**Hand-over note: visit to a survey-equipment rental firm**

They rent out cameras and laser scanners and want a survey drone to go with them: a battery-electric fixed-wing aircraft that takes off and lands vertically, because their customers work from field edges and quarries. We expect to build 150 a year.

Flight:
- span 3.2 m
- 5 kg payload
- 19.5 kg ready to fly, so 24.5 kg at take-off; their permits stop at 25 kg
- 4.3 hours in the air without payload
- cruise at 18 m/s or more, on no more than 700 W including 60 W for the payload

It must work with what they own:
- Battery packs of 22.2 V and 36 Ah, 90 x 200 x 61 mm and 2.4 kg each. Their ground equipment expects 44.4 V on the aircraft.
- Payloads up to 180 x 120 x 80 mm, hung from four M4 screws on an 80 mm square and fed with 12 V, 5 A. The lens looks straight down and needs a clear view 65 mm across, closed against dust.

Every renter is a new pilot, and the aircraft goes out again the next morning. It must come apart by hand, without tools, into pieces no longer than 1.7 m for an estate car. A damaged wing or tail has to be replaceable from any other aircraft in the fleet, with no fitting. Landings at 1 m/s of sink must do no damage, and what breaks in a worse one should be cheap and quick to change. Expect dust, light rain and 55 °C in a parked car.

They would pay about €20,000 an aircraft, without batteries and payload. Processes and suppliers are ours to choose.

---

## What the flight asks for

At 24.5 kg the aircraft weighs 240 N, so four lift rotors would carry 60 N each. I assume a glide ratio of 13, 21 m/s, 62% efficiency from pack to air and 10 W of avionics. Cruise power is then 240 / 13 x 21 / 0.62 + 70 = 695 W with the payload running. The wing has 0.89 m², so its lift coefficient is 240 / (270 x 0.89) = 1.0. Slower flight would leave little before the stall.

For strength I take 3.8 g in flight and 1 m/s of sink on landing.

## Lifting and cruising are separate jobs

| Choice | Options | Decision |
|---|---|---|
| Propulsion | Tilting rotors; fixed lift rotors with a pusher | Fixed. A tilting pair would hover at 60 N each but cruise at 240 / 13 / 2 = 9 N, on pivots that renters wear. Price: 1.7 kg of lift motors and propellers idle in cruise. |
| Lift propeller | 508 or 610 mm | 610 mm. Ideal hover power is 550 W a rotor, against 660 W. |
| Batteries | Two or four packs | Four, 3,197 Wh. Two hold 1,598 Wh, and 4.3 h needs about 2,760. |
| Skins | Moulded carbon sandwich; formed or cut sheet | Sheet. Sandwich is lighter and stiffer, but hand lay-up in every skin works against the price. |
| Wing skins | ASA or birch plywood | Plywood. Over 1.3 m and 35 K, ASA grows 4.1 mm beside carbon spar caps that hardly grow. |

Two booms carry the rotors, 1,100 mm apart fore and aft. The rotors lean 2° outboard. That adds 60 x sin 2° x 0.55 = 1.15 N m of yaw from each rotor to its 1.7 N m of reaction torque.

## Torque on each axis

| Axis | Needs | Has |
|---|---|---|
| Lift rotor | 845 W at 65% rotor efficiency; 1.7 N m at 4,700 rpm | 2.0 N m rated, 3.5 peak |
| Pusher | 18.5 N x 21 m/s / 0.75 = 520 W; 1.2 N m at about 4,000 rpm | 1.8 N m rated, 2.7 peak |
| Aileron, ±20° | 270 Pa x 0.0252 m² x 0.04 m x 0.5 = 0.14 N m | 0.45 N m rated, 1.05 peak |
| Ruddervator, ±25° | 0.07 N m | same servo |
| Rudder, ±25° | 0.03 N m | same servo |

All five motors turn their propellers directly. Peak torque gives about 124 N of thrust. At the saddle's mouth, 474 mm from the front rotor, that bends the 24.8 x 22 mm carbon boom tube with 59 N m, or 103 MPa.

## Seven modules, parted by hand

The modules are the fuselage, two wings, two booms, the tail cone and the tail.

**Wings.** A carbon joiner, 24.85 x 20 mm, takes the bending. At 3.8 g it sees about 425 N x 0.66 m = 280 N m at the fuselage's side frames: 280,000 / 874 = 320 MPa. The same tube in 6061-T6 would yield at about 276. The carbon tube's strength isn't shown: I need its maker's figure and a bending test. Two 10 mm pins, 195 mm apart, take torsion. With the front rotor at its peak and the rear one stopped, each carries 124 x 562 / 195 = 357 N. Two sprung latches hold each wing on.

**Booms and tail.** Each is held by two captive M5 thumb screws. Steel pilots enter the hard points before the electrical contacts meet. The rear hard point has a slotted bore, which absorbs pitch error. Each pair is potted on a master saddle or seat, so that booms and tails interchange. An offset pin lets a boom go only on its own side.

**Tail cone.** A 48 mm spigot locates it, a 6 mm key takes torque and two latches hold it.

## Landing on parts that are cheap to lose

Two glass fibre legs are the springs, with the fin as third foot. Each leg is held by one screw, reached through the battery tray. The skid under the fin is held by one from below, because a bonded skid would have to be cut off. I estimate that a leg breaks at about 1.5 m/s, before its welded aluminium cradle yields.

An upright pusher blade clears the ground by 275 − 266.5 = 8.5 mm. A magnet and angle sensor therefore let the controller park the blades level before landing.

## How the pieces are made at 150 a year

| Pieces | Material | Process | What it asks of the shape |
|---|---|---|---|
| Hull, boom, cone and tail skins | ASA, 1.3 or 0.8 mm | Vacuum forming, routing | Halves that draw off one-sided tools |
| Control-surface skins | ASA, 0.5 mm | Laser cutting, hot folding | One straight fold |
| Wing skins | Birch plywood, 0.8 mm | Laser cutting, hot wrapping | Straight taper; double curvature only in the tips |
| Wing leading edges | Spruce | Sawing, routing | Straight strip |
| Frames, ribs, webs | Plywood | Routing | Flat, with tenons and half-laps |
| Root ribs, centre tail ribs, tail spar, hinge lugs, servo covers | Phenolic laminate | Laser cutting | Flat |
| Tips, fairings, sills | Resin | Printing | Free form |
| Saddles, latches, coupling plates | 6061-T6 | Milling, anodising | Pockets from two sides, with rounded corners |
| Hard points, pins, spigot | 6061-T6 | Turning, anodising | Round, flats added |
| Fin post | 7075-T6 | Laser cutting | Flat |

The main bought parts are the motors, controllers, propellers, servos, carbon tubes and strips, connectors, avionics and the 82 mm optical window.

## Balance, power and leads

The packs lie in two tiers ahead of the joiner, and the payload hangs beneath it. I estimate the balance at y 674, against 682 midway between the rotors.

Two packs in series and two such strings in parallel give 44.4 V and 72 Ah. All five motors at their peak draw 4 x 63 + 56 = 308 A. That is 154 A a string through 180 A plugs, and 126 A a wing through 150 A contacts. Floating connectors mate as each module goes home. Phase leads run inside the boom tubes. Leads need slack wherever a piece comes out, though the model draws them taut, and the two airspeed hoses run from the nose to their sensor.

There is no main fuse or contactor. I assume that the packs protect themselves, and pulling their plugs isolates everything. The brief doesn't promise that protection, so each string needs a fuse beside its packs against fire, its rating to be worked out for bursts of up to 180 A, and its breaking capacity for the packs' short-circuit current, which I must ask for.

## Building and servicing

The fuselage frame is slotted together with its leg cradle, and the half shells are bonded round it. Wings and tail are built on their lower skins, wired, then closed. The flaps go on afterwards, on dry rods that draw out again. Lift motors leave their pods on screwed plates, the pusher leaves aft on its firewall, and the autopilot and power board come out through the belly on one deck.

## Check against the brief

- **Span 3.2 m:** met, at 2 x 1,598 = 3,196 mm.
- **19.5 kg ready to fly, 24.5 kg with 5 kg aboard:** missed. I estimate 23.0 kg with leads, still to be weighed. Four packs leave 1.5 kg of payload. The full 5 kg flies on two packs, at 23.1 kg, for about (0.86 x 1,598 − 185) / 660 = 1.8 h. One string then feeds everything, so the autopilot needs a setting for two packs that holds the motors' total under its plugs' 180 A. It must also stay under the packs' own limit, which the brief doesn't give. I must ask the rental firm for that limit, and whether 5 kg for 1.8 h will do. If it won't, the airframe must lose 3.5 kg, at a higher price. All the skins together weigh only about 3 kg, so frames and fittings would have to be lighter too.
- **4.3 h without payload:** to be tested. Cruise takes 226 / 13 x 21 / 0.62 + 10 = 599 W. Over 4.3 h, plus 185 Wh for 2.5 minutes of hover at 100 A, that is about 2,760 Wh and leaves 14%.
- **18 m/s and 700 W:** to be tested; 21 m/s and 695 W on paper.
- **44.4 V from their packs:** met, at 2 x 22.2 V.
- **Payload:** screws, room and 12 V supply met, with four M4 nuts on an 80 mm square, a space up to 201 mm long, 141 mm wide and 105 mm deep, which narrows toward the belly but still takes 180 x 120 x 80 mm, and a 5 A converter. The view is 76 mm across, behind glass, but dust can reach it until the belly cover is sealed.
- **No tools, 1.7 m:** met. The longest piece is a wing, at 1.50 m with its pins, once the booms' propellers are turned crosswise.
- **Interchange:** to be tested across a batch. Latches, keepers, sleeves, pins and the tail cone's socket, spigot and key are all bonded on master gauges, each within 0.05 mm of its place. Set freely in holes 0.2 mm wider than they are, two sleeves and a pin could sit 3 x 0.1 = 0.3 mm off, and their fits allow 0.075 + 0.075 + 0.1 = 0.25. On the gauges it is 3 x 0.05 = 0.15. The cone's socket, spigot and key could sit 0.1 + 0.1 + 0.05 = 0.25 mm off, and their fits allow 0.04 + 0.15 = 0.19. On the gauges that is 0.15 too. A latch bonded in with its own module pushed home might hold another aircraft's wing loosely or not at all, and a loose latch could drop a wing. On the gauges a module gets 0.35 mm of end play, give or take 0.1, and its hooks grip 2.7 mm deep.
- **1 m/s landing:** to be tested. I estimate 1.7 kN on each cone latch and 213 MPa in its lever, which yields at about 276, so the levers need a look after anything harder. A leg and the tail skid are quick to change, at one screw each.
- **Heat, dust and rain:** missed as drawn, and to be tested. The ailerons have 2.4 mm to grow and need 2.0. The ruddervators may need up to 1.0 mm. End gaps of 0.4 mm would give them 0.8, and they could bind, so the gaps are 0.6 mm, for 1.2 mm in all. Between their outer rings the booms' ASA shells grow 745 x 0.00009 x 35 = 2.3 mm beside carbon tubes, so those bonds have to be worked out, or some rings left to slide. Glue and printing resin must be chosen to hold at 55 °C. The pusher's controller stands in the inlet's air and must be a sealed type. The hatch is sealed, but the belly cover is not, and the motors rely on varnish. The cover needs the same foam tape, on a wider and deeper sill, and lips like the hatch's to hold its sides against it. That sill has to be worked out so that the avionics deck still comes out past it.
- **Price:** not costed; parts and hours must be, before release. Formed and cut sheet, flat slotted frames and bought tubes serve it.

Trade-offs, not all settled:
- The sheet airframe costs mass and stiffness, so tape laps the main seams.
- With four packs the balance lies at about 15% of the mean chord, where 25 to 35% is usual. Trim and its drag have to be worked out, and the wing moved forward if the ruddervators can't cope.
- Ground runs of the pusher need a stand, and the autopilot must otherwise lock it until the aircraft has climbed.

## Fuses before the first flight

The model that follows has neither the strings' fuses nor the belly seal. The fuses hold up its release, and so do the costing and the rental firm's answers on packs and payload; the belly seal must be in before the first rental.

design.py (build123d, millimetres) builds the pieces and their assembly, and ends with product, the parts list, where each made piece names the folder of its shop programs. Its other words: bodies: what moves as one, the first standing still; joins: how the copies of a body hold; joints: a tree, each at 0 in the pose drawn; stops: copies that meet at the end of a range; loops: pins that close a linkage; springs: their two ends; cables: drawn only; order: each copy with the way it comes from, and how far; show: about six seconds of the product at work; carries: the load of its use; yearly: how many are made in a year; spec: the ratings, loads, sizes and flows of such a product; drives: what moves each axis; tools: tool points with their payload; balances: it walks, flies, swims or balances. Part 1 of 5:

FILE: design.py
"""Lift-plus-cruise VTOL survey aircraft of 3.2 m span, in seven modules that part without tools.

x to port, y aft from the tip of the nose, z up from the ground.
"""
import functools
import math
from bisect import bisect

from build123d import *


# ---- Materials and bond lines
HULL_WALL, BOOM_WALL, WING_WALL, TAIL_WALL = 1.3, 0.8, 0.8, 0.8
SEAM = 0.18  # between two halves of a shell
BOND = 0.1  # between a shell and what is bonded into it
SLOT_PLAY = 0.2  # of a tenon in its slot
PANEL_GAP = 0.9  # round the hatch and the belly cover
PAST = 7  # a shell's inside runs on past its open ends
PLY, THIN = 3, 2  # frames, light ribs
TAPE, TAPE_T, NOSE_TAPE = 20, 0.4, 0.035  # joining tape inside a seam: width, thickness, and its share of the chord each side of the tail's leading edge
WING_FLUSH, TAIL_FLUSH = WING_WALL + SEAM / 2, TAIL_WALL + SEAM / 2  # from an aerofoil's core to its outside

# ---- Fuselage: y, half width, belly, widest line, back, fullness
FUSELAGE = [(4, 9, 246, 255, 264, 2), (20, 23, 236, 258, 282, 2.1), (50, 42, 222, 263, 306, 2.2), (100, 66, 203, 268, 336, 2.2),
            (200, 97, 177, 274, 372, 2.2), (300, 113, 163, 276, 390, 2.2), (420, 120, 155, 276, 398, 2.2), (560, 120, 154, 276, 397, 2.2),
            (700, 112, 162, 276, 389, 2.2), (850, 96, 179, 277, 375, 2.2), (1000, 77, 198, 280, 362, 2.2), (1200, 52, 222, 285, 347, 2.2)]
NOSE_Y, NOSE_Z, COUPLING_Y = FUSELAGE[0][0], FUSELAGE[0][3], FUSELAGE[-1][0]
HATCH_Y, HATCH_Z, HATCH_R = (102, 556), 290, 20  # its front corners are round
BELLY_Y, BELLY_Z = (567, 876), 210
SILL_LAP, SILL_T, SILL_STEP, BELLY_LAP = 9, 1.2, 2, 7  # the flanges that the hatch and the belly cover lie on
BELLY_RIB = (12, 2.5)  # turns inward from the belly sill's upper edge, and keeps the opening's sides straight: width and thickness
SEAL, SEAL_SQUEEZE = (6, 2), 0.6  # foam tape under the hatch's edge
LIP_T, LIP_TOP, LIP_DROP, LIP_LEAD = 1.6, 7, 6, (1, 3)  # tongues along the hatch's sides drop behind the sill and hold it against the seal: above and below the sill's edge, lead-in
HATCH_RIB_Y, HATCH_RIB_DEPTH = (203, 529), 12  # arches in the hatch, beside its screws
DRAIN_AT, STATIC_PORT_AT, VENT_D = (495, 278), (260, -17), 4  # y, and degrees round the hull: the battery bay's lowest point, and the barometers' vent to port
PORT_D, GLASS, GLASS_Z = 76, (82, 2), 171  # the camera's window in the belly cover
NOSE_FRAME_Y, ARCH_Y, BATTERY_FRAME_Y, MAIN_FRAME_Y, REAR_FRAME_Y, AFT_FRAME_Y = 96, 235, 341, 560, 880, 1040  # front faces
TRAY_Z, NOSE_DECK_Z, DECK_Z = 221, 238, 282  # undersides
RAIL_Z, RAIL_W = HATCH_Z - SILL_LAP - 0.2 - PLY, 12
STOP_TOP, GUSSET_X, GUSSET_L, GUSSET_TENON_Z = 310, 45, 80, 284  # the battery frame stops both tiers of packs, and two gussets brace it
SIDE_FRAME_X, SIDE_FRAME_Z = 72, (272, 338)
TENON = 24
TRAY_TENONS, DECK_TENONS, NOSE_TENONS, PLUG_TENONS = (-62, 62), (-45, 45), (-20, 20), (-20, 20)
LUG, LUG_REACH, SLOPED_LUG_W = (14, 25, 5), 20, 12  # a tapped lug: width, legs and thickness, and from its frame to the screw
DECK_SPLIT, DECK_SLIDE = 704, 5  # the bus deck's end, and the room in which the avionics deck slides off its tenons
SIDE_LEAD, SIDE_LEAD_D = (101, 255), 12  # where the nose's leads pass the main frame, beside the batteries
CUP_D, CUP_H, CUP_FLANGE, CUP_THREAD = 10, 6, (16, 1), 2.6  # its thread keeps the screw in the cover
COVER_SCREW_L, COVER_SCREW_THREAD = 12, 4.4
PITOT_D, PITOT_L, BUSH_D, BUSH_L = 6, 150, 14, 14
LEG_D, LEG_FOOT, LEG_ROOT = 16, Vector(190, 381, 14), Vector(86, 452, 170)
LEG_WAY, LEG_L, FOOT_R = (LEG_ROOT - LEG_FOOT).normalized(), 253, 11
LEG_FLARE = [(156, 18), (174, 19.5), (192, 24), (210, 34), (228, 52)]  # from the foot, diameter
LEG_SOCKET_D, LEG_SOCKET = 22, (219, 256)  # from the foot
LEG_BORE, LEG_PLUG_L = 13, 14  # a glass fibre tube is the spring, and breaks before the cradle yields; one screw holds it
BEAM, BEAM_AT = (25, 30, 3), 199.5  # the box tube between the sockets, sized for its welded strength, and its place up the legs' plane
KEEL_X, KEEL_Z, KEEL_TENON = 42, (165, 188), (196, 212)  # underside at the beam and at the ends
GROUND = 0.2  # what is ground off a carbon tube for the bond line in its socket
PUCK, PUCK_Y, PUCK_Z, PUCK_FOOT_D, PUCK_LEAD = (54, 14), 1170, 353, 44, (15, 5)  # the antenna on the back; its lead's x and hole
SWITCH_D, SWITCH_L, SWITCH_AT = 12, 16, (1085, -10)  # the arming button on the port side: y, and degrees round the hull

# ---- Equipment
PACK, PACK_X = (90, 200, 61), 47.5
PACK_Y = BATTERY_FRAME_Y + PLY + 0.5 + PACK[1] / 2
PAD, PAD_X = (26, MAIN_FRAME_Y - PACK_Y - PACK[1] / 2, 110), 76  # foam behind the packs
STRAP, STRAP_Y = (25, 1.2), (380, 510)
BATTERY_PLUG, BATTERY_PLUG_X, BATTERY_PLUG_Y = (17, 35, 42), (-68, -22, 22, 68), 285
PAYLOAD_PLATE, PAYLOAD_Y, PAYLOAD_SCREWS, PAYLOAD_HOLES = (116, 228, 3), 689, (2 * (SIDE_FRAME_X - LUG_REACH) - PLY, 208), 80
CLINCH_HOLE, PAYLOAD_SOCKET, PAYLOAD_SOCKET_AT = 5.4, (24, 12, 22), (78, 234)  # the socket's x and z on the main frame; it faces aft
CONVERTER, CONVERTER_AT = (36, 18, 12), (46, 666)
BUS_BAR, BUS_X, BUS_Y, BUS_BASE_H, BUS_SCREWS, BUS_HOLE_PITCH, BUS_HOLE_D = (14, 84, 2), 14, 628, 8, 72, 11, 4.5
AUTOPILOT, AUTOPILOT_Y, DAMPER = (44, 84, 30), 757, (10, 6)
BOARD, BOARD_Y, BOARD_SCREWS, SPACER_H = (130, 66, 1.6), 843, (120, 56), 6
BOARD_PLUGS = {"sensor": (-46, -27), "supply A": (-10, -27), "signals": (13, -27), "supply B": (46, -27), "feed A": (-46, 28), "feed B": (-19, 28), "tail": (0, 28), "right wing": (22, 28), "left wing": (44, 28)}
NOSE_GEAR = {"Airspeed sensor": (0, 128, (22, 30, 12)), "Telemetry radio": (-42, 190, (32, 56, 14)), "Control receiver": (42, 196, (24, 40, 10)), "Compass": (36, 125, (22, 22, 8))}
LONG_DIPOLE, SHORT_DIPOLE, DIPOLE_X, DIPOLE_Z = (10, 79, 0.6), (9, 35, 0.6), 40, 272  # 900 MHz and 2.4 GHz, inside the hull, which lets radio through; upright on the nose frame
AFT_DIPOLE_AT, FLAT_DIPOLE_AT = (-56, 280), (45, 156)  # each link's second antenna: x and z on the aft frame, x and y on the nose deck
CURRENT_SENSOR, CURRENT_SENSOR_AT = (30, 44, 18), (-42, 620)
FUSE, FUSE_X, FUSE_Y = (14, 34, 14), (32, 47, 62), 622  # supply A, supply B, payload
SINK, SINK_BASE, SINK_FINS = (25, 56, 8), 1.5, 7

# ---- Aerofoils: five control points from the nose, then straight to the trailing edge
WING_BACK = ((0, 0), (0, 0.06), (0.2, 0.115), (0.5, 0.1), (0.72, 0.056))
WING_BELLY = ((0, 0), (0, -0.02), (0.04, -0.0336), (0.1, -0.0315), (0.2, -0.028))
TAIL_BACK = ((0, 0), (0, 0.045), (0.2, 0.073), (0.4, 0.0705), (0.6, 0.047))
TAIL_BELLY = tuple((u, -h) for u, h in TAIL_BACK)
WING_FOIL, TAIL_FOIL = (WING_BACK, WING_BELLY, 2, WING_WALL), (TAIL_BACK, TAIL_BELLY, -2, TAIL_WALL)  # with their incidence and wall

# ---- Wing: x, y and z of the trailing edge, chord
ROOT_X, WING_END_X = 134, 1435
WING = [(ROOT_X, 933, 294, 367), (WING_END_X, 909, 305, 198)]
WING_TIP = [(*WING[1], 0), (1475, 908, 306, 193, 3), (1515, 907, 312, 185, 14), (1548, 904, 325, 169, 28), (1574, 900, 343, 143, 40),
            (1591, 895, 362, 102, 52), (1598, 888, 379, 40, 62)]  # and how far each section is rolled
ROOT_GAP = 0.2
SKIN_X = ROOT_X + ROOT_GAP + PLY + BOND
FAIRING_DEPTH, FAIRING_FLARE = 72, 20
JOINER_D, JOINER_BORE, JOINER_Y, JOINER_Z, JOINER_FLOAT, JOINER_PLAY = 25, 20, 694, 315, 2, 0.15
SLEEVE_D, SLEEVE_END_X = 27, 580
PIN_D, PIN_BORE, PIN_OUT, PINS = 10, 7, 30, ((620, 313), (815, 308))
ROOT_PLUG, ROOT_PLUG_AT = (16, 80, 20), (756, 312)
WING_RIB_X = {"pin": 204, "inner": 360, "inner boom": 506.5, "outer boom": 529.5, "stop": 582, "servo": 705, "middle": 970, "outer": 1200, "end": 1433.5}
SPAR_AT, SPAR_X, SPAR_CAP = 0.4, (196, 1425), (10, 3)  # share of the chord, span, carbon cap
DOUBLER_X, YOKE_T, YOKE_FRONT = (SPAR_X[0], 960), 12, 18  # the web is doubled, which doubles the caps' bond, and two yokes tie it to the sleeve
YOKE_X = {"inner": WING_RIB_X["pin"] + (PLY + YOKE_T) / 2 + BOND, "outer": WING_RIB_X["inner boom"] - (PLY + YOKE_T) / 2 - BOND}
SKIN_WEB_AT, SKIN_WEB_X = 0.62, {"inner": (SPAR_X[0], 712), "outer": (812, SPAR_X[1])}  # light webs that halve the skins' flat panels
WING_CABLE_AT, WEB_EYE = 0.52, 22  # the leads' share of the chord; the length of a web's lightening holes
SKINS_FROM, NOSE_STRIP, NOSE_GAP = (0.014, 0.017), 0.035, 0.0015  # shares of the chord: where the upper and lower skin start on the spruce leading edge, its back, and the filler ahead of them
TIP_WALL, PEG_D, PEGS_AT = 1, 6, (0.2, 0.5)

# ---- Latches, with the pivot's place from the joint and below the skin
LATCH_Y, LATCH_Z = (646, 850), 288
LATCH_W, LEVER_W, LATCH_L, LATCH_H, LATCH_FLOOR, LATCH_R = 26, 20, 63.5, 12, 1.5, 3
LATCH_START, LEVER_END, CONE_LATCH_X = ROOT_GAP + PLY + 0.1, 60.5, 51
LEVER_T, LATCH_PIVOT, LATCH_LIFT = 3, (26, -5), 8
LATCH_PIN_HOLE = 2.98  # a press fit on ISO 2338 3 m6
HOOK_FACE, HOOK_L, HOOK_H, KEEPER_L, KEEPER_H = 7, 9, 6, 22, 9
LATCH_SPRING, SPRING_AT, SPRING_SEAT = (0.6, 6, 4, 12), 44, 0.8  # wire, outside, coils, free length
SPRING_FITTED = LATCH_H - LATCH_FLOOR - LEVER_T + 2 * SPRING_SEAT

# ---- Booms
BOOM_X, BOOM_SCREW_Y, BOOM_PLUG_Y = 518, (660, 835), 765
SADDLE, SADDLE_Y, SADDLE_TOP = (30, 32), (606, 890), 295.5
TROUGH, TROUGH_Y, TROUGH_R = (26.4, 29.5), (670, 825), 6.5
ARM_D, ARM_BORE, ARM_DROP, ARM_SEAT, ARM_Z = 25, 22, 3, 38, (279, 277.5)  # carbon tubes inside the shells
LEAD_WAY_D, LEAD_WAY_DROP = 12, 6.5
RELIEF_Y, RELIEF_H = ((649, 667), (828, 847)), 15  # pockets in the saddle's underside, between the tubes' seats and the trough
CROSS_PIN, CROSS_PIN_OFF, CROSS_PIN_IN = (3, 28), 7, (15, 19)  # clocks a tube: off its axis, and from its ends in the mount and the saddle
CODE_PIN, CODE_PIN_AT, CODE_PIN_SEAT = (3, 18), (8, 647.5), 7  # stands outboard, so that a boom goes only on its own wing
SINK_OPENING = ((672, 823), 262.5)  # under the controllers' heat sinks
ROTOR_Y, ROTOR_CANT = (132, 1232), 2
ROTOR_TURN = (45, -45)  # blades of the port rotors, front and rear
ARM_R, POD_L = 16.5, 87
ARM_RING_Y = ((310, 490), (985, 1055))
MOUNT_T, MOUNT_END, MOUNT_SOCKET, MOUNT_SEAT, MOUNT_R, MOUNT_BEVEL = 6, 45, (35, 72), 30, 15, 8
MOUNT_EYE, MOUNT_SLOT, MOUNT_LEAD_HOLE, MOUNT_THREAD = 14, (-30, 33), ((0, 22), 12), 7.5
MOTOR_PLATE, MOTOR_PLATE_SCREWS, COUNTERSINK = (48, 3), (21, 80), 9.3  # a lift motor comes out of its pod on this plate
HARD_POINT_D, HARD_POINT_BORE, RETAINER, FLANGE_T = 14, 6.5, 4, 3  # a short thread at the top keeps the thumb screw in
PILOT_D, PILOT_H, PILOT_PLAY, PILOT_SHANK, PILOT_RELIEF = 10, 10, 0.06, (8, 1, 7), (6.6, 1.85)  # a steel bush that enters the hard point: its shank's thread, pitch and length
PILOT_BORE, SCREW_IN, SCREW_THREAD = (10.1, 10.5), 7, 8
HARD_POINTS = {"front": (38, 12, 28, 19), "rear": (25, 8, 28, 19), "tail": (31, 18, 46, 36)}  # length, the flange's height and diameter, the foot's diameter
TAIL_FOOT_T, TAIL_NECK = 2.5, 16
# Two flats set each hard point in its ribs' mortises, and the rear one's bore is a slot, so the pilots' pitch may differ by 0.6 either way.
# Each pair is potted while it is screwed to a master saddle or seat, so that all booms and tails interchange.
FLATS, PILOT_SLOT = {"front": 16, "rear": 16, "tail": 20}, 1.2
THUMB_SCREWS = {kind: sizes[0] - PILOT_H + SCREW_IN for kind, sizes in HARD_POINTS.items()}
DROP_SOCKET, DROP_PLUG, PLUG_FLANGE_T = (19.6, 36, 12), (26, 36, 11), 2  # the live half is the socket, in the wing
TAIL_PLUG, TAIL_SOCKET = (36.8, 14, 12), (26, 14, 11)
LIFT_CONTROLLER, LIFT_CONTROLLER_Y = (25, 56, 12), (708, 787)
# Outrunners: bell, height, stack from and to, bolt circle, base, teeth, magnets, vents, and the angle at which the leads leave
LIFT_MOTOR = dict(d=70, h=30, stack=(8, 24), circle=32, base=52, teeth=24, magnets=28, vents=0, leads=-90)
PUSH_MOTOR = dict(d=66, h=58, stack=(12, 46), circle=30, base=58, teeth=12, magnets=14, vents=3, leads=180)
LEAD_NOTCH = (16, 12)  # in a motor's base: its inner radius and width
SHAFT_D, SHAFT_END, BEARING = 10, 0.8, (19, 5)  # the shaft ends inside the base; 6800
LIFT_PROP = dict(d=610, pitch=200, chord=56, hub=(34, 10))  # 24 x 7.9 inch
PUSH_PROP = dict(d=533, pitch=330, chord=46, hub=(30, 20))  # 21 x 13 inch
PROP_CIRCLE, PROP_PLATE = 20, (32, 2)
BLADE = [(0.1, 0.52, 0.3), (0.18, 0.8, 0.15), (0.3, 1, 0.1), (0.45, 0.96, 0.085), (0.62, 0.8, 0.08), (0.8, 0.6, 0.08), (0.94, 0.42, 0.08), (1, 0.24, 0.1)]  # radius, chord, thickness

# ---- Tail cone, with the pylon that the tail is cut into
CONE = [(1200, 52, 222, 285, 347, 2.2), (1320, 46, 226, 281, 334, 2.2), (1425, 42, 230, 278, 325, 2.2), (1455, 41, 231, 277, 330, 2.2), (1485, 41, 232, 277, 347, 2.4),
        (1540, 40, 233, 276, 362, 2.6), (1680, 38, 236, 275, 362, 2.6), (1725, 37, 237, 275, 349, 2.4), (1752, 37, 238, 275, 320, 2.1), (1772, 37, 238, 275, 312, 2)]
PUSHER_Y, PUSHER_Z = CONE[-1][0], CONE[-1][3]
FIREWALL, FIREWALL_VENTS, FIREWALL_THREAD = (65.8, 8), (43, 14), 6.5  # it comes out aft with the motor; circle and size of its vents
FIREWALL_EYE = 18
FIREWALL_RING, FIREWALL_SCREW_Z = (66, 63, 12), -4.5  # seat, shoulder and length
PARKING_SENSOR, PARKING_MAGNET = (21, 3, 17.8, 5.5), (6, 2.5)  # flange and nose; by it the controller stops and holds the blades level before each landing
INLET_Y, INLET_Z, INLET_W, INLET_RISE = (1388, 1436), 233.5, 43, 12  # a flush inlet under the cone feeds the controller and the motor
FIN_TE, FIN_SWEEP, SKID_H = 1770, 10.5, 16  # trailing edge at the ground
FIN = [(SKID_H, 74), (50, 98), (130, 152), (195, 198), (215, 218), (230, 250), (252, 290)]  # z, chord
POST_FOOT_Y, POST_LEAN, POST_TOP, POST_TONGUE, POST_RING = 1714, 15.5, 306, (4.6, 9), 8  # the fin is the third leg: a post runs from the skid up into a frame in the cone
FIN_RIB_Z = 130
FIN_DRAIN_D, FIN_DRAIN_AHEAD = 3, 15  # through the skid, ahead of its block
SKID_BLOCK, SKID_SCREW_AT = (10, 10.5), (-2.5, 6)  # in the post's frame, up and ahead: the block's ends, and the seat of the screw's head
GILL, GILL_Y, GILL_Z = (5, 22), (1598, 1610, 1622), 279
COUPLING_Z, SPIGOT_D, SPIGOT_L, ROUND_PLUG_D, REGISTER_D, COLLAR = 292, 48, 20, 42, 54, (62, 2)
KEY_Z, KEY_D, KEY_L, KEY_PLAY = 238, 6, 24, {"Coupling plate": 0.3, "Cone plate": 0.1}
KEY_LUG_W, KEY_LUG_R = 12, 6.5  # the key takes the tail's torque, and is seated in a lug as deep as the cone plate's rim
COUPLING_EYES, COUPLING_EYE_D = ((-21, KEY_Z + 10), (21, KEY_Z + 10)), 22
RIM_L, RIM_WALL, RIM_GAP, NOTCH_R = 12, 1.5, LATCH_W + 0.6, 1.5  # a rim laps each coupling plate into its shell, with a gap at each latch
RIM_Y = {"Coupling plate": (COUPLING_Y, COUPLING_Y - RIM_L), "Cone plate": (COUPLING_Y + ROOT_GAP, COUPLING_Y + ROOT_GAP + RIM_L)}  # from the joint's face to the rim's end
CONE_FRAME_Y, SEAT, SEAT_TOP, SPREADER_Z = (1514, 1670), (38, 8), 322, 250
SEAT_RAIL_Y, SEAT_RAIL_X, SEAT_RAIL_TIP = 1480, 22, 3  # rails stiffen the cone's open edges under the tail: front end, inner edge, width at the front end
PUSH_CONTROLLER, PUSH_CONTROLLER_Y, FIN_LEAD_Y = (34, 72, 16), 1562, 1622

# ---- Tail: the trailing edge and chord at the middle, and what they gain a millimetre outward
TAIL_ROOT, TAIL_GAIN, TAIL_BLEND, TAIL_END_X = (1734, 339, 254), (0.075, 0.178, -0.32), 60, 440
TAIL_TIP = [(456, 1769, 421, 105, 10), (471, 1772, 427, 88, 24), (484, 1778, 437, 54, 36), (492, 1785, 449, 16, 45)]
TAIL_TIP_NOSE = 1.5  # the tip's hollow stops this much short, so that the swept nose keeps its wall
TAIL_SCREW_Y, TAIL_PLUG_Y, TAIL_SPAR_Y = (1533, 1654), 1572, 1602
TAIL_RIB_X = {"centre": 20, "middle": 205, "end": 439}

FLAP_CHORD, FLAP_R, FLAP_T, FLAP_WEDGE = 40, 5.6, 0.5, 7.2
FLAP_CUT, WEB_AT = 44.5, 49  # skin's edge and rear web, ahead of the trailing edge
# Each hinge rod lies dry. A set screw keeps it, and it draws out through a guide in the tip or the skid, so that the flap comes off.
ROD_D, ROD_HOLE, ROD_GUIDE = 2.5, 2.7, (3.2, 5)
KEEPER_COLLAR, KEEPER_AT, KEEPER_SCREW, KEY_HOLE = (8, 5), 5.7, (3, 3), 3.4  # inside the flap, from the horn; the key's hole and its twin at the far end also drain it
# The aileron's middle lug locates it between two ribs; its ends have room to grow along the rod, up to 65 C.
AILERON = dict(start=795, length=630, ribs=(2, 312.6, 317.4, 629), lugs=(315,), end_gap=1.2, throw=20, rod=720)
RUDDERVATOR = dict(start=112, length=322, ribs=(2, 162, 321), lugs=(), end_gap=0.6, throw=25, rod=370)
RUDDER = dict(start=180, length=158, ribs=(2, 157), lugs=(), end_gap=0.4, throw=25, rod=176)
HORN, LINK_T, SERVO_AHEAD = 16, 3, 62
SERVO, SERVO_SHAFT, SERVO_LUGS = (35, 30, 10), 7.5, 38
FRAME_X, FRAME_W, FRAME_H, COVER_T, COVER_INSET = (-46, 8), 54, 12.6, 1, 1.2
COVER_SCREWS = [(x, y) for x in (-41, 3) for y in (-22, 22)]
SERVO_X, SERVO_Z = -21.5, 6.2  # the case's middle in its frame


# ================================================================ Lines of the airframe
def sin(angle):
    return math.sin(math.radians(angle))


def cos(angle):
    return math.cos(math.radians(angle))


def tan(angle):
    return math.tan(math.radians(angle))


def spread(a, b, count):
    return [a + (b - a) * k / (count - 1) for k in range(count)]


def through(rows, s):
    """The row at station s, on curves that pass through the given rows and never overshoot them."""
    k = min(max(bisect([r[0] for r in rows], s) - 1, 0), len(rows) - 2)
    rate = lambda i: [(v - u) / (rows[i + 1][0] - rows[i][0]) for u, v in zip(rows[i][1:], rows[i + 1][1:])]
    slope = lambda i: [2 * p * q / (p + q) if p * q > 0 else 0 for p, q in zip(rate(max(i - 1, 0)), rate(min(i, len(rows) - 2)))]
    h = rows[k + 1][0] - rows[k][0]
    t = (s - rows[k][0]) / h
    if not 0 <= t <= 1:
        return [a + t * h * p for a, p in zip(rows[k][1:], rate(k))]
    return [(1 + 2 * t) * (1 - t) ** 2 * a + t * (1 - t) ** 2 * h * p + t * t * (3 - 2 * t) * b + t * t * (t - 1) * h * q
            for a, b, p, q in zip(rows[k][1:], rows[k + 1][1:], slope(k), slope(k + 1))]


def curve(points):
    return Edge.make_spline([Vector(p) for p in points], parameters=list(range(len(points))))


def loop(*runs):
    """A closed wire through runs of points: a curve for each run, and straight lines between the runs."""
    edges = []
    for run, following in zip(runs, runs[1:] + runs[:1]):
        if len(run) > 1:
            edges.append(curve(run) if len(run) > 2 else Edge.make_line(*run))
        if (Vector(run[-1]) - Vector(following[0])).length > 1e-6:
            edges.append(Edge.make_line(run[-1], following[0]))
    return Wire(edges)


def block(x, y, z):
    return Solid.make_box(x[1] - x[0], y[1] - y[0], z[1] - z[0], Plane((x[0], y[0], z[0])))


def peg(at, way, d, length):
    return Solid.make_cylinder(d / 2, length, Plane(at, z_dir=way))


def oval_point(y, row, turn):
    w, z0, mid, z1, n = row
    r = (abs(cos(turn)) ** n + abs(sin(turn)) ** n) ** (-1 / n)
    return Vector(w * r * cos(turn), y, mid + (z1 - mid if sin(turn) > 0 else mid - z0) * r * sin(turn))


def hull_normal(rows, y, turn):
    at = lambda s, t: oval_point(s, through(rows, s), t)
    return (at(y + 0.5, turn) - at(y - 0.5, turn)).cross(at(y, turn + 0.1) - at(y, turn - 0.1)).normalized()


def hull_point(rows, y, turn, wall=0.0):
    """A point of a hull's section at y, turn degrees from port over the top, wall below the outside."""
    normal = hull_normal(rows, y, turn)
    across = Vector(normal.X, 0, normal.Z)
    return oval_point(y, through(rows, y), turn) - across * (wall / across.length ** 2)


def oval(point):
    """A section's wire from its points by angle: an upper and a lower curve."""
    halves = []
    for start, up in ((0, 1), (180, -1)):
        points = [point(start + turn) for turn in spread(0, 180, 19)]
        ways = [Vector(0, 0, up) * (points[1] - points[0]).length, Vector(0, 0, -up) * (points[-1] - points[-2]).length]
        halves.append(Edge.make_spline(points, ways, parameters=list(range(19)), scale=False))
    return Wire(halves)


def hull_section(rows, y, wall):
    return oval(lambda turn: hull_point(rows, y, turn, wall))


def half_width(rows, y, z, wall):
    low, high = -90, 90
    for _ in range(20):
        turn = (low + high) / 2
        low, high = (turn, high) if hull_point(rows, y, turn, wall).Z < z else (low, turn)
    return hull_point(rows, y, turn, wall).X


def frame_outline(rows, y, t, inset=HULL_WALL + BOND):
    """What fits into a hull from y to y + t, in x and z."""
    def point(turn):
        p = min((hull_point(rows, s, turn, inset) for s in (y, y + t)), key=lambda p: p.X * cos(turn) + p.Z * sin(turn))
        return Vector(p.X, 0, p.Z)
    return Plane.XZ.to_local_coords(Face(oval(point)))


def deck_outline(y0, y1, z, t):
    """What fits between the fuselage's sides from y0 to y1, from z to z + t."""
    side = [(min(half_width(FUSELAGE, y, h, HULL_WALL + BOND) for h in (z, z + t)), y) for y in spread(y0, y1, 9)]
    return Face(loop(side, [(-x, y) for x, y in side[::-1]]))


@functools.cache
def fuselage_body(wall, sections=36):
    start, end = NOSE_Y - 3 * bool(wall), COUPLING_Y + PAST * bool(wall)
    return Solid.make_loft([hull_section(FUSELAGE, start + (end - start) * t ** 1.8, wall) for t in spread(0, 1, sections)])


def bezier(points, t):
    while len(points) > 1:
        points = [(a + (c - a) * t, b + (d - b) * t) for (a, b), (c, d) in zip(points, points[1:])]
    return points[0]


def foil_point(control, chord, grow, t):
    """On the curved part of one side of an aerofoil, grown outward: aft of the trailing edge, and up."""
    (u, h), (u0, h0), (u1, h1) = bezier(control, t), bezier(control[:-1], t), bezier(control[1:], t)
    out = grow * math.copysign(1, control[1][1]) / math.hypot(u1 - u0, h1 - h0)
    return ((u - 1) * chord - out * (h1 - h0), h * chord + out * (u1 - u0))


def foil_share(control, share):
    """How far along its curve a side is at that share of the chord."""
    return through([(bezier(control, t)[0], t) for t in spread(0, 1, 81)], share)[0]


def foil_side(control, chord, grow, short=0.0, start=0.0):
    """One side of an aerofoil, from that share of the chord to short of the trailing edge."""
    points = [foil_point(control, chord, grow, t) for t in spread(start and foil_share(control, start), 1, 15)]
    (d, h), slope = points[-1], control[-1][1] / (1 - control[-1][0])
    step, rest = d - points[-2][0], -short - d
    ahead = [rest * t ** max(1, math.log(rest / step, 6)) for t in spread(0, 1, 7)[1:]]
    return points + [(d + a, h - slope * a) for a in ahead]


def on_station(station, foil, point, roll=0.0):
    (x, y, z, _), (d, h) = station, point
    up = h * cos(foil[2]) - d * sin(foil[2])
    return Vector(x - up * sin(roll), y + d * cos(foil[2]) + h * sin(foil[2]), z + up * cos(roll))


def foil_height(control, chord, d, grow):
    return through(foil_side(control, chord, grow), d)[0]


def skin_point(station, foil, side, d, grow):
    """On the back (side 1) or belly (-1) of a station, d aft of the trailing edge."""
    return on_station(station, foil, (d, foil_height(foil[side < 0], station[3], d, grow)))


def middle_point(station, foil, d):
    return (skin_point(station, foil, 1, d, 0) + skin_point(station, foil, -1, d, 0)) / 2


def foil_wire(station, foil, grow, short=0.0, roll=0.0):
    back, belly = ([on_station(station, foil, p, roll) for p in foil_side(side, station[3], grow, short)] for side in foil[:2])
    return loop(back, belly[::-1])


def skin_line(station, foil, side, grow, start=0.0):
    return [on_station(station, foil, (d, h + side * SEAM / 2)) for d, h in foil_side(foil[side < 0], station[3], grow, 0, start)]


def skin_body(stations, foil, side, start=0.0):
    return Solid.make_loft([loop(skin_line(s, foil, side, 0, start), skin_line(s, foil, side, foil[3], start)[::-1]) for s in stations])


def wing_at(x):
    return (x, *through(WING, x))


def tail_at(x):
    out = abs(x) if abs(x) > TAIL_BLEND else (x * x / TAIL_BLEND + TAIL_BLEND) / 2
    return (x, *(a + b * out for a, b in zip(TAIL_ROOT, TAIL_GAIN)))


TAIL_STATIONS = [tail_at(x) for x in spread(-TAIL_END_X, TAIL_END_X, 45)]


def round_edged(back, belly):
    """An aerofoil whose trailing edge is a half round."""
    middle, up = (back[-1] + belly[-1]) / 2, (back[-1] - belly[-1]) / 2
    edge = [middle + up * cos(turn) + Vector(0, 0.9 * up.length * sin(turn), 0) for turn in spread(0, 180, 7)]
    return loop(belly[::-1] + back[1:], edge)


@functools.cache
def fairing_body(wall):
    """The wing's root fairing, which flares into the fuselage."""
    wires, station, x0 = [], wing_at(ROOT_X), ROOT_X - PLY - BOND
    for t in spread(0, 1, 7):
        x = x0 + 3 * bool(wall) * (1 - t) - (FAIRING_DEPTH + 3 * bool(wall)) * t
        depth = (x0 - x) / FAIRING_DEPTH
        grow = WING_FLUSH - wall + FAIRING_FLARE * (0.2 * depth + 0.8 * depth * abs(depth))
        back, belly = ([on_station((x, *station[1:]), WING_FOIL, p) for p in foil_side(side, station[3], grow, 14)] for side in WING_FOIL[:2])
        wires.append(round_edged(back, belly))
    return Solid.make_loft(wires)


def fin_point(z, point):
    return Vector(point[1], FIN_TE - z * tan(FIN_SWEEP) + point[0], z)


def fin_wire(z, grow, chord=None):
    side = foil_side(TAIL_BACK, chord or through(FIN, z)[0], grow, 9)
    return round_edged([fin_point(z, p) for p in side], [fin_point(z, (d, -h)) for d, h in side])


@functools.cache
def fin_body(wall):
    def chord(z):  # the wall is measured square to the swept nose
        sweep = through(FIN, z + 0.5)[0] - through(FIN, z - 0.5)[0] + tan(FIN_SWEEP)
        return through(FIN, z)[0] - wall * (math.hypot(1, sweep) - 1)
    return Solid.make_loft([fin_wire(z, TAIL_FLUSH - wall, chord(z)) for z in spread(SKID_H - PAST * bool(wall), FIN[-1][0] + 3 * bool(wall), 25)])


@functools.cache
def cone_body(wall):
    ys = spread(COUPLING_Y + ROOT_GAP, PUSHER_Y, 58)
    return Solid.make_loft([hull_section(CONE, y, wall) for y in [ys[0] - 10] * bool(wall) + ys + [ys[-1] + 10] * bool(wall)])


def arm_z(y):
    """Height of the boom's tubes, which fall from the saddle to the pods."""
    rear = y > SADDLE_Y[1] - 2 * ARM_SEAT
    return ARM_Z[rear] - (y - SADDLE_Y[1] if rear else SADDLE_Y[0] - y) * tan(ARM_DROP)


MOUNT_RISE = MOUNT_R - (MOUNT_SOCKET[1] - MOUNT_SEAT / 2) * tan(ARM_DROP)  # the tube's axis above the mount's underside


def boom_rows():
    """y, half width, belly, widest line, back, fullness: pod, arm, saddle, arm, pod."""
    arm = lambda y: (y, ARM_R, arm_z(y) - ARM_R, arm_z(y), arm_z(y) + ARM_R, 2)
    pod = ((0, 41, -32, -8, 23, 2.3), (20, 40, -31, -7, 23, 2.3), (50, 34, -27, -4, 22, 2.2), (100, 21, -20, -1, 19, 2))
    def pod_rows(y, way):
        return [(y + way * s, w, *(arm_z(y) + h + s * tan(ARM_DROP) * (s > 60) for h in hs), n) for s, w, *hs, n in pod][::way]
    saddle = [(565, 17.5, 260, 278, 297, 2.6), (600, 20, 258, 281, 312, 3.4), (640, 20, 258, 281, 314, 3.4), (860, 20, 258, 281, 314, 3.4), (896, 20, 258, 281, 308, 3.4), (930, 17.5, 258, 277, 296, 2.6)]
    return [*pod_rows(ROTOR_Y[0], 1), *map(arm, (275, 295, 505, 525)), *saddle, *map(arm, (965, 980, 1065, 1089)), *pod_rows(ROTOR_Y[1], -1)]


BOOM = boom_rows()


@functools.cache
def boom_body(wall):
    def dome(row, way, turn):
        y, w, z0, mid, z1, n = row
        droop, f = 5 * sin(turn) ** 2, cos(turn)
        shrunk = ((w - wall) * f, mid - droop - (mid - z0 - wall) * f, mid - droop, mid - droop + (z1 - mid - wall) * f, n)
        return oval(lambda t: oval_point(y + way * (POD_L - wall) * sin(turn), shrunk, t))
    turns = spread(12, 84, 7)
    return Solid.make_loft([*(dome(BOOM[0], -1, t) for t in turns[::-1]), *(hull_section(BOOM, y, wall) for y in spread(*ROTOR_Y, 56)), *(dome(BOOM[-1], 1, t) for t in turns)])


PORT_HALF = block((SEAM / 2, 200), (-50, 1900), (-50, 450))


# ================================================================ Places
def place(origin, x_dir, z_dir):
    return Plane(origin, x_dir, z_dir).location


def spot(where, *point):
    return (where * Pos(*point)).position


def way(where, *direction):
    return spot(where, *direction) - where.position


def mirrored(v):
    return Vector(-v.X, v.Y, v.Z)


def starboard(where, axis):
    """The mirror image of a place, for a piece that is symmetric across that axis of its own."""
    x, z = (mirrored(way(where, *d)) * (-1 if axis == name else 1) for name, d in (("x", (1, 0, 0)), ("z", (0, 0, 1))))
    return place(mirrored(where.position), x, z)


def paired(places, axis):
    return [*places, *(starboard(p, axis) for p in places)]


def across(y, t=PLY):
    """A frame whose front face is at y."""
    return Plane.XZ.offset(-y - t / 2).location


def lengthwise(x):
    return Plane.YZ.offset(x).location


def level(z, t=PLY):
    return Pos(0, 0, z + t / 2)


def grid(size, y=0):
    return [(i * size[0] / 2, y + j * size[1] / 2) for j in (-1, 1) for i in (-1, 1)]


def ring_of(d, start=45):
    return [(d / 2 * cos(start + 90 * k), d / 2 * sin(start + 90 * k)) for k in range(4)]


def cover_screw(y, turn, lug_way):
    """On the skin, z outward and y toward the frame that carries the lug. On the middle line it leans with the skin."""
    p, out = hull_point(FUSELAGE, y, turn), hull_normal(FUSELAGE, y, turn)
    out = Vector(out.X, 0, out.Z) if turn % 90 else Vector(0, out.Y, out.Z)
    return place(p, Vector(0, lug_way, 0).cross(out), out)


# out of the packs' way
HATCH_SCREWS = [cover_screw(ARCH_Y - LUG_REACH, 90, 1), cover_screw(MAIN_FRAME_Y - LUG_REACH, 72, 1), cover_screw(MAIN_FRAME_Y - LUG_REACH, 108, 1)]
BELLY_SCREWS = [cover_screw(MAIN_FRAME_Y + PLY + LUG_REACH, 270, -1), cover_screw(REAR_FRAME_Y - LUG_REACH, 270, 1)]
LEG = place(LEG_FOOT, Vector(0, 1, 0).cross(LEG_WAY), LEG_WAY)
LEG_RISE = Vector(0, LEG_WAY.Y, LEG_WAY.Z)  # both legs lie in one plane
CRADLE = place(Vector(0, LEG_FOOT.Y, LEG_FOOT.Z) + LEG_RISE.normalized() * BEAM_AT, (1, 0, 0), LEG_RISE)
LEG_SPLAY = LEG_WAY.get_angle(LEG_RISE)
SWITCH = Plane(hull_point(FUSELAGE, *SWITCH_AT, -BOND), z_dir=hull_normal(FUSELAGE, *SWITCH_AT)).location


def wing_latch(y):
    """On the skin at the joint: y into the wing, z out of the skin."""
    station = wing_at(ROOT_X + LATCH_L / 2)
    fore, aft = (skin_point(station, WING_FOIL, 1, y - station[1] + s * LATCH_W / 3, WING_FLUSH) for s in (-1, 1))
    return place((ROOT_X, (fore.Y + aft.Y) / 2, (fore.Z + aft.Z) / 2), fore - aft, (fore - aft).cross(Vector(1, 0, 0)))


WING_LATCHES = [wing_latch(y) for y in LATCH_Y]
CONE_LATCH = place((CONE_LATCH_X, COUPLING_Y, LATCH_Z), (0, 0, -1), (1, 0, 0))
LATCHES = paired(WING_LATCHES, "x") + paired([CONE_LATCH], "x")


def spar_point(x, side, inset=0.0, share=SPAR_AT):
    station = wing_at(x)
    d = (share - 1) * station[3]
    return Vector(x, station[1] + d, skin_point(station, WING_FOIL, side, d, -inset).Z)


def spar_cap(side):
    """x along the spar, on the cap's middle."""
    a, b = (spar_point(x, side, SPAR_CAP[1] / 2) for x in SPAR_X)
    station = wing_at(sum(SPAR_X) / 2)
    fore, aft = (skin_point(station, WING_FOIL, side, (SPAR_AT - 1) * station[3] + s, 0) for s in (-5, 5))
    return place((a + b) / 2, b - a, (b - a).cross(aft - fore))


def web_run(share):
    return Vector(*tuple(spar_point(SPAR_X[1], 1, 0, share) - spar_point(SPAR_X[0], 1, 0, share))[:2], 0)


def spanwise(share):
    """An upright web at that share of the chord: x along it, y up, z forward."""
    return place((*tuple(spar_point(SPAR_X[0], 1, 0, share))[:2], 0), web_run(share), web_run(share).cross(Vector(0, 0, 1)))


def cable_point(x):
    """Where the leads pass a wing rib."""
    station = wing_at(x)
    return middle_point(station, WING_FOIL, (WING_CABLE_AT - 1) * station[3]) + Vector(0, 0, 3.5 * (abs(x - BOOM_X) < 20))


def hinge(edge, further, ahead):
    """x along the hinge from the horn, y toward the trailing edge; the servo lies on the side of -z."""
    x = (further - edge).normalized()
    z = x.cross(edge - ahead).normalized()
    return place(edge - z.cross(x) * FLAP_CHORD, x, z)


def foil_hinge(at, foil, x):
    return hinge(Vector(at(x)[:3]), Vector(at(x + 100)[:3]), middle_point(at(x), foil, -FLAP_CHORD))


def servo_bay(hinge_place, skin):
    """On the skin over the servo, z inward. skin(d) is the surface there, d aft of the trailing edge."""
    (y0, z0), (_, z1), (y2, z2) = (tuple((hinge_place.inverse() * Pos(skin(s - FLAP_CHORD - SERVO_AHEAD))).position)[1:] for s in (-22, 0, 22))
    return hinge_place * Pos(0, -SERVO_AHEAD, (z0 + 2 * z1 + z2) / 4) * Rot(math.degrees(math.atan2(z2 - z0, y2 - y0)), 0, 0)


def control(sizes, hinge_place, skin):
    """A control surface with its servo; arm, link and horn are a parallelogram."""
    bay = servo_bay(hinge_place, skin)
    shaft = Location(spot(bay, 0, SERVO_SHAFT, SERVO_Z), hinge_place.orientation)
    a, b = spot(shaft, 0, 0, -HORN), spot(hinge_place, 0, 0, -HORN)
    x = way(hinge_place, 1, 0, 0)
    link = place((a + b) / 2 + x * (THIN / 2 + 0.1 + LINK_T / 2), x, x.cross(b - a))
    return dict(sizes, hinge=hinge_place, bay=bay, shaft=shaft, link=link, reach=(b - a).length)


BAY_MIDDLE = sum(FRAME_X) / 2
AILERON = control(AILERON, foil_hinge(wing_at, WING_FOIL, AILERON["start"]), lambda d: skin_point(wing_at(AILERON["start"] + BAY_MIDDLE), WING_FOIL, -1, d, WING_FLUSH))
RUDDERVATOR = control(RUDDERVATOR, foil_hinge(tail_at, TAIL_FOIL, RUDDERVATOR["start"]), lambda d: skin_point(tail_at(RUDDERVATOR["start"] + BAY_MIDDLE), TAIL_FOIL, -1, d, TAIL_FLUSH))
RUDDER_EDGE_Z, RUDDER_BAY_Z = RUDDER["start"] + FLAP_CHORD * sin(FIN_SWEEP), RUDDER["start"] + 8
RUDDER = control(RUDDER, hinge(fin_point(RUDDER_EDGE_Z, (0, 0)), fin_point(0, (0, 0)), fin_point(RUDDER_EDGE_Z, (-FLAP_CHORD, 0))),
                 lambda d: fin_point(RUDDER_BAY_Z, (d / cos(FIN_SWEEP), foil_height(TAIL_BELLY, through(FIN, RUDDER_BAY_Z)[0], d / cos(FIN_SWEEP), TAIL_FLUSH))))


def at_controls(places, axis):
    """places(control) for the left and right aileron, the left and right ruddervator, and the rudder."""
    return paired(places(AILERON), axis) + paired(places(RUDDERVATOR), axis) + places(RUDDER)


def lug_stations(surface):
    return (-THIN - surface["end_gap"], *surface["lugs"], surface["length"] + surface["end_gap"] + THIN / 2)


def on_hinge(surface, x):
    """A flat piece square to the hinge: its x aft, its y up."""
    return surface["hinge"] * Plane.YZ.offset(x).location


def web_place(surface):
    return surface["hinge"] * Plane.XZ.offset(WEB_AT - FLAP_CHORD).location


def motor_mount(k):
    """The port boom's front (0) or rear (1) mount, rolled on its tube so that the rotor leans outboard."""
    y = ROTOR_Y[k]
    return Pos(BOOM_X, y, arm_z(y)) * Rot(0, 0, 180 * k) * Rot(ARM_DROP, 0, 0) * Rot(0, ROTOR_CANT * (1 - 2 * k), 0) * Rot(-ARM_DROP, 0, 0) * Pos(0, 0, -MOUNT_RISE)


def on_arm(y):
    """On the port boom's tube at y, z toward the saddle."""
    rear = y > sum(SADDLE_Y) / 2
    return place((BOOM_X, y, arm_z(y)), (1, 0, 0), (0, cos(ARM_DROP) * (1 - 2 * rear), sin(ARM_DROP)))


MOUNTS = [motor_mount(0), motor_mount(1)]
BASES = [m * Pos(0, 0, -MOTOR_PLATE[1]) for m in MOUNTS]
HUBS = [m * Rot(0, 0, turn) * Pos(0, 0, -LIFT_MOTOR["h"] - LIFT_PROP["hub"][1]) for m, turn in zip(BASES, ROTOR_TURN)]
ARM_END = MOUNT_SOCKET[1] - MOUNT_SEAT + 0.5  # from the motor's axis
ARM_L = [(abs(s - y) - ARM_END) / cos(ARM_DROP) + ARM_SEAT - 0.5 for s, y in zip(SADDLE_Y, ROTOR_Y)]
IN_MOUNT = Pos(0, 0, MOUNT_RISE) * Rot(ARM_DROP, 0, 0) * Pos(0, ARM_END / cos(ARM_DROP), 0) * Rot(-90, 0, 0)  # the tube's end: z along it, y down
ARMS = [m * IN_MOUNT for m in MOUNTS]
PUSHER = place((0, PUSHER_Y, PUSHER_Z), (0, 0, 1), (0, 1, 0))
PUSHER_HUB = PUSHER * Pos(0, 0, PUSH_MOTOR["h"] + PUSH_PROP["hub"][1])
POST = place((0, POST_FOOT_Y, SKID_H), (1, 0, 0), (0, -cos(POST_LEAN), -sin(POST_LEAN)))  # y up the fin, z forward
SKID_SCREW = POST * Pos(0, *SKID_SCREW_AT) * Rot(90, 0, 0)  # z down, out of the skid
RING_R = CONE[-1][1] - HULL_WALL - BOND
RING_SCREWS = [Rot(0, 0, turn) * Pos(RING_R, 0, FIREWALL_SCREW_Z) * Rot(0, 90, 0) for turn in (45, 135, 225, 315)]  # in the pusher's place, z outward


def cross_pins(length):
    """In a boom tube's own frame, z along the pin: under the leads in the mount, over them in the saddle."""
    return [Pos(0, CROSS_PIN_OFF, CROSS_PIN_IN[0]) * Rot(0, 90, 0), Pos(0, -CROSS_PIN_OFF, length - CROSS_PIN_IN[1]) * Rot(0, 90, 0)]


# ================================================================ Sketch helpers
def outline(points, r=0.0):
    face = Face(Wire.make_polygon([Vector(p) for p in points]))
    return face.fillet_2d(r, face.vertices()) if r else face


def window(x, y, r=0.0):
    return outline([(x[0], y[0]), (x[1], y[0]), (x[1], y[1]), (x[0], y[1])], r)


def about(centre, size):
    return (centre - size / 2, centre + size / 2)


def disc(at, d):
    return Face(Wire.make_circle(d / 2, Plane((*at, 0))))


def seen(where, points, view):
    """Points of a place as they lie in a view: Plane.XY from above, Plane.YZ from port, Plane.XZ from ahead."""
    return [tuple(view.to_local_coords(spot(where, *p)))[:2] for p in points]


def prism(face, view, span):
    return Solid.extrude(view.offset(span[0]) * face, view.z_dir * (span[1] - span[0]))


def plate(shape, t, holes=(), tabs=()):
    """A flat piece, t thick about z = 0."""
    with BuildPart() as piece:
        with BuildSketch():
            add(shape)
            for tab in tabs:
                add(tab)
            for hole in holes:
                add(hole, mode=Mode.SUBTRACT)
        extrude(amount=t / 2, both=True)
    return piece.part


def turned(profile):
    """A piece turned about z from its half section (radius, z)."""
    with BuildPart() as piece:
        with BuildSketch(Plane.XZ):
            Polygon(*profile, align=None)
        revolve(axis=Axis.Z)
    return piece.part


def shell(solid, cuts=()):
    """A formed skin, trimmed."""
    with BuildPart() as piece:
        add(solid.cut(*cuts) if cuts else solid, clean=False)
    return piece.part


def other_hand(piece):
    with BuildPart() as mirror_image:
        add(piece.mirror(Plane.YZ), clean=False)
    return mirror_image.part


def tenons(places, y0, y1):
    return [window(about(x, TENON), (y0 - PLY, y1 + PLY)) for x in places]


def mortises(places, z, t=PLY):
    return [window(about(x, TENON + SLOT_PLAY), about(z + t / 2, t + SLOT_PLAY)) for x in places]


def bay_window(surface, view, play):
    x, y = (FRAME_X[0] - play, FRAME_X[1] + play), about(0, FRAME_W + 2 * play)
    return outline(seen(surface["bay"], [(x[0], y[0], 0.4), (x[1], y[0], 0.4), (x[1], y[1], 0.4), (x[0], y[1], 0.4)], view), 4 + play)

def flap_window(surface, side, view):
    x0, x1, y = -THIN / 2 - 1.5, surface["length"] + 1.5, FLAP_CHORD - FLAP_CUT
    return outline(seen(surface["hinge"], [(x0, y, side * 6), (x1, y, side * 6), (x1, 55, -side), (x0, 55, -side)], view), 1.6)


def hard_point_window(x, y, kind, side):
    """In an upper or a lower skin."""
    return disc((x, y), HARD_POINT_D + 0.5) if side > 0 else disc((x, y), HARD_POINTS[kind][3] + 0.5) & window(about(x, 60), about(y, FLATS[kind] + 0.5))


def rod_guide(surface, d):
    """On the hinge's line, beyond the flap."""
    return peg(spot(surface["hinge"], surface["length"], 0, 0), way(surface["hinge"], 1, 0, 0), d, surface["rod"] - surface["length"] + 40)


def latch_window(latch, span, view):
    w = LATCH_W / 2 + 0.13
    return outline(seen(latch, [(-w, span[0], -0.5), (w, span[0], -0.5), (w, span[1], -0.5), (-w, span[1], -0.5)], view), LATCH_R)


def lever_notch(latch, view, r=0.0):
    w = LEVER_W / 2 + 0.5
    return outline(seen(latch, [(-w, 0, -LEVER_T - 0.6), (w, 0, -LEVER_T - 0.6), (w, 0, 9), (-w, 0, 9)], view), r)


def flipped(face):
    return face.mirror(Plane.YZ)


def drilled(at, direction, d, depth):
    """The room that a twist drill leaves: depth at full diameter, and its point."""
    half = outline([(0, 0, -2), (d / 2, 0, -2), (d / 2, 0, depth), (0, 0, depth + d / 2 / tan(59))])
    return Solid.revolve(half, 360, Axis.Z).moved(Plane(at, z_dir=direction).location)


def hole_across(where, d, length):
    """Start, direction, diameter and length of a hole through a place, along its z."""
    return (spot(where, 0, 0, length / 2), way(where, 0, 0, -1), d, length)


def hull_tape(rows, span, turn):
    """Joining tape that laps the seam inside a hull's back (turn 90) or belly (270)."""
    def section(y):
        half = math.degrees(math.asin(TAPE / 2 / through(rows, y)[0]))
        outer, inner = ([hull_point(rows, y, turn + t, HULL_WALL + BOND + depth) for t in spread(-half, half, 7)] for depth in (0, TAPE_T))
        return loop(outer, inner[::-1])
    return shell(Solid.make_loft([section(y) for y in spread(*span, 4 + round((span[1] - span[0]) / 25))]))


def nose_tape(stations, foil):
    """Joining tape that laps the seam inside a leading edge."""
    def line(station, grow):
        back, belly = (curve(skin_line(station, foil, side, grow)) for side in (1, -1))
        back, belly = ([edge.position_at(s * station[3] / edge.length) for s in spread(0, NOSE_TAPE, 9)] for edge in (back, belly))
        return [*belly[:0:-1], (back[0] + belly[0]) / 2, *back[1:]]
    return shell(Solid.make_loft([loop(line(s, -BOND), line(s, -BOND - TAPE_T)[::-1]) for s in stations]))


# ================================================================ Fuselage
@functools.cache
def hull_skin():
    return fuselage_body(0).cut(fuselage_body(HULL_WALL))


def hatch_window(inset=0.0, r=0.0):
    """The hatch's opening seen from the side, less that much all round."""
    (y0, y1), z, nose = (HATCH_Y[0] + inset, HATCH_Y[1] - inset), HATCH_Z + inset, HATCH_R - inset
    corner = window((y0 - 1, y0 + nose), (z - 1, z + nose)) - disc((y0 + nose, z + nose), 2 * nose)
    return (window((y0, y1), (z, 440), r) - corner).face()


def fuselage_windows():
    """Hatch, belly and tail keeper, seen from the side."""
    return [hatch_window(r=3), window(BELLY_Y, (110, BELLY_Z), 3), latch_window(CONE_LATCH, (-KEEPER_L - 0.3, 10), Plane.YZ)]


def keeper_notches():
    w = LATCH_W / 2 + 0.3
    return [outline(seen(latch, [(-w, 0, -KEEPER_H), (w, 0, -KEEPER_H), (w, 0, 14), (-w, 0, 14)], Plane.YZ), 3) for latch in WING_LATCHES]


KEEPER_NOTCH_X = ROOT_X - KEEPER_L - 0.4
LEG_HOLE = (spot(LEG, 0, 0, 195), LEG_WAY, LEG_D + 1, 30)
SWITCH_HOLE = (spot(SWITCH, 0, 0, 3), way(SWITCH, 0, 0, -1), SWITCH_D + 0.2, 8)
VENT_HOLES = [(hull_point(FUSELAGE, *at, -3), -hull_normal(FUSELAGE, *at), VENT_D, 7) for at in (DRAIN_AT, STATIC_PORT_AT)]
PUCK_HOLE = (Vector(PUCK_LEAD[0], PUCK_Y, PUCK_Z), Vector(0, 0, -1), PUCK_LEAD[1], 12)


@functools.cache
def fuselage_half():
    skin = fuselage_body(0).fuse(fairing_body(0)).cut(fuselage_body(HULL_WALL, 60).fuse(fairing_body(HULL_WALL))) & PORT_HALF
    cuts = [prism(f, Plane.YZ, (-5, 150)) for f in fuselage_windows()] + [prism(f, Plane.YZ, (KEEPER_NOTCH_X, 150)) for f in keeper_notches()]
    return shell(skin, [*cuts, peg(*LEG_HOLE)])


def make_left_fuselage_shell():
    return shell(fuselage_half(), [peg(*hole) for hole in (SWITCH_HOLE, PUCK_HOLE, *VENT_HOLES)])


def make_right_fuselage_shell():
    return other_hand(fuselage_half())


def cup_holes(screws):
    return [(spot(s, 0, 0, 4), way(s, 0, 0, -1), CUP_D + 0.2, 10) for s in screws]


def hatch_room(inset):
    return prism(hatch_window(inset), Plane.YZ, (-150, 150))


def make_hatch():
    panel = hull_skin() & hatch_room(PANEL_GAP + 0.2)
    return shell(panel, [peg(*h) for h in cup_holes(HATCH_SCREWS)])


def make_belly_cover():
    panel = hull_skin() & block((-150, 150), (BELLY_Y[0] + PANEL_GAP + 0.2, BELLY_Y[1] - PANEL_GAP - 0.2), (110, BELLY_Z - PANEL_GAP - 0.2))
    return shell(panel, [*(peg(*h) for h in cup_holes(BELLY_SCREWS)), peg((0, PAYLOAD_Y, 110), (0, 0, 1), PORT_D, 100)])


SEATED, SILL_SEATED = HULL_WALL + 0.19, HULL_WALL + 0.25  # a printed piece's bond face, below the outside; the long hatch sills' is deeper
SEAL_FLOOR = HULL_WALL - SEAL_SQUEEZE + SEAL[1]


@functools.cache
def hatch_sill():
    """A joggled flange: bonded under the shell's edge, and stepped down for the seal under the hatch's."""
    room = block((-160, 160), (NOSE_FRAME_Y, MAIN_FRAME_Y + PLY), (HATCH_Z - SILL_LAP, 450))
    sill = (fuselage_body(SILL_SEATED) & room).cut(hatch_room(SILL_LAP)).cut(fuselage_body(SEAL_FLOOR + SILL_T))
    return sill.cut(fuselage_body(SILL_SEATED + SILL_T).cut(hatch_room(SILL_STEP - SILL_T))).cut(hatch_room(SILL_STEP).cut(fuselage_body(SEAL_FLOOR)))


def make_front_hatch_sill():
    return shell(hatch_sill() & block((-160, 160), (NOSE_FRAME_Y + PLY + BOND, ARCH_Y - BOND), (200, 450)))


def make_rear_hatch_sill():
    return shell(hatch_sill() & block((-160, 160), (ARCH_Y + PLY + BOND, MAIN_FRAME_Y - BOND), (200, 450)))


def make_hatch_seal():  # drawn free, so into the hatch
    band = hatch_room(SILL_STEP + 0.5).cut(hatch_room(SILL_STEP + 0.5 + SEAL[0]))
    return shell(fuselage_body(HULL_WALL - SEAL_SQUEEZE) & band, [fuselage_body(SEAL_FLOOR - 0.05)])


SILL_TOP = HATCH_Z + SILL_LAP


def hatch_lip(span):
    """Bonded in the hatch above the sill; its upright tongue lies against the sill's inner edge."""
    def section(y):
        edge, (lead, rise), low, top = half_width(FUSELAGE, y, SILL_TOP, SEAL_FLOOR + SILL_T) - 0.1, LIP_LEAD, SILL_TOP - LIP_DROP, SILL_TOP + LIP_TOP
        under, over = (half_width(FUSELAGE, y, z, SEATED) for z in (SILL_TOP + 1, top))
        return Wire.make_polygon([(x, y, z) for x, z in ((edge - lead, low), (edge, low + rise), (edge, SILL_TOP + 1), (under, SILL_TOP + 1), (over, top), (over - LIP_T, top),
                                                          (edge - LIP_T, SILL_TOP + 2), (edge - LIP_T, low))])
    return shell(Solid.make_loft([section(y) for y in spread(*span, 9)]))


@functools.cache
def make_left_front_hatch_lip():
    return hatch_lip((HATCH_Y[0] + HATCH_R + 2, ARCH_Y - 2))


@functools.cache
def make_left_rear_hatch_lip():
    return hatch_lip((ARCH_Y + PLY + 2, HATCH_Y[1] - SILL_LAP - 2))


def make_right_front_hatch_lip():
    return other_hand(make_left_front_hatch_lip())


def make_right_rear_hatch_lip():
    return other_hand(make_left_rear_hatch_lip())


def hatch_rib(y, holes=()):
    """An arch from lip to lip."""
    return plate(frame_outline(FUSELAGE, y, PLY) & window((-150, 150), (SILL_TOP + LIP_TOP + BOND, 440)), PLY, [frame_outline(FUSELAGE, y, PLY, HULL_WALL + HATCH_RIB_DEPTH), *holes])


def make_front_hatch_rib():
    return hatch_rib(HATCH_RIB_Y[0])


def make_rear_hatch_rib():  # it clears the packs' corners
    return hatch_rib(HATCH_RIB_Y[1], [window(about(0, 2 * PACK_X + PACK[0] + 3), (TRAY_Z, TRAY_Z + PLY + 2 * PACK[2] + 1.5), 5)])


def make_belly_sill():
    span, top, (rib_w, rib_t) = (MAIN_FRAME_Y + PLY + BOND, REAR_FRAME_Y - BOND), BELLY_Z + BELLY_LAP, BELLY_RIB
    room = block((-160, 160), span, (100, top))
    opening = block((-150, 150), (BELLY_Y[0] + BELLY_LAP, BELLY_Y[1] - BELLY_LAP), (110, BELLY_Z - BELLY_LAP))
    edge = [(half_width(FUSELAGE, y, top, SEATED) - rib_w, y) for y in spread(MAIN_FRAME_Y, REAR_FRAME_Y + PLY, 9)]
    between_ribs = prism(Face(loop(edge, [(-x, y) for x, y in edge[::-1]])), Plane.XY, (top - 2 * rib_t, top + 1))
    under_ribs = fuselage_body(SEATED + SILL_T) & block((-160, 160), (MAIN_FRAME_Y, REAR_FRAME_Y + PLY), (100, top - rib_t))
    return shell((fuselage_body(SEATED) & room).cut(opening).cut(under_ribs), [between_ribs])
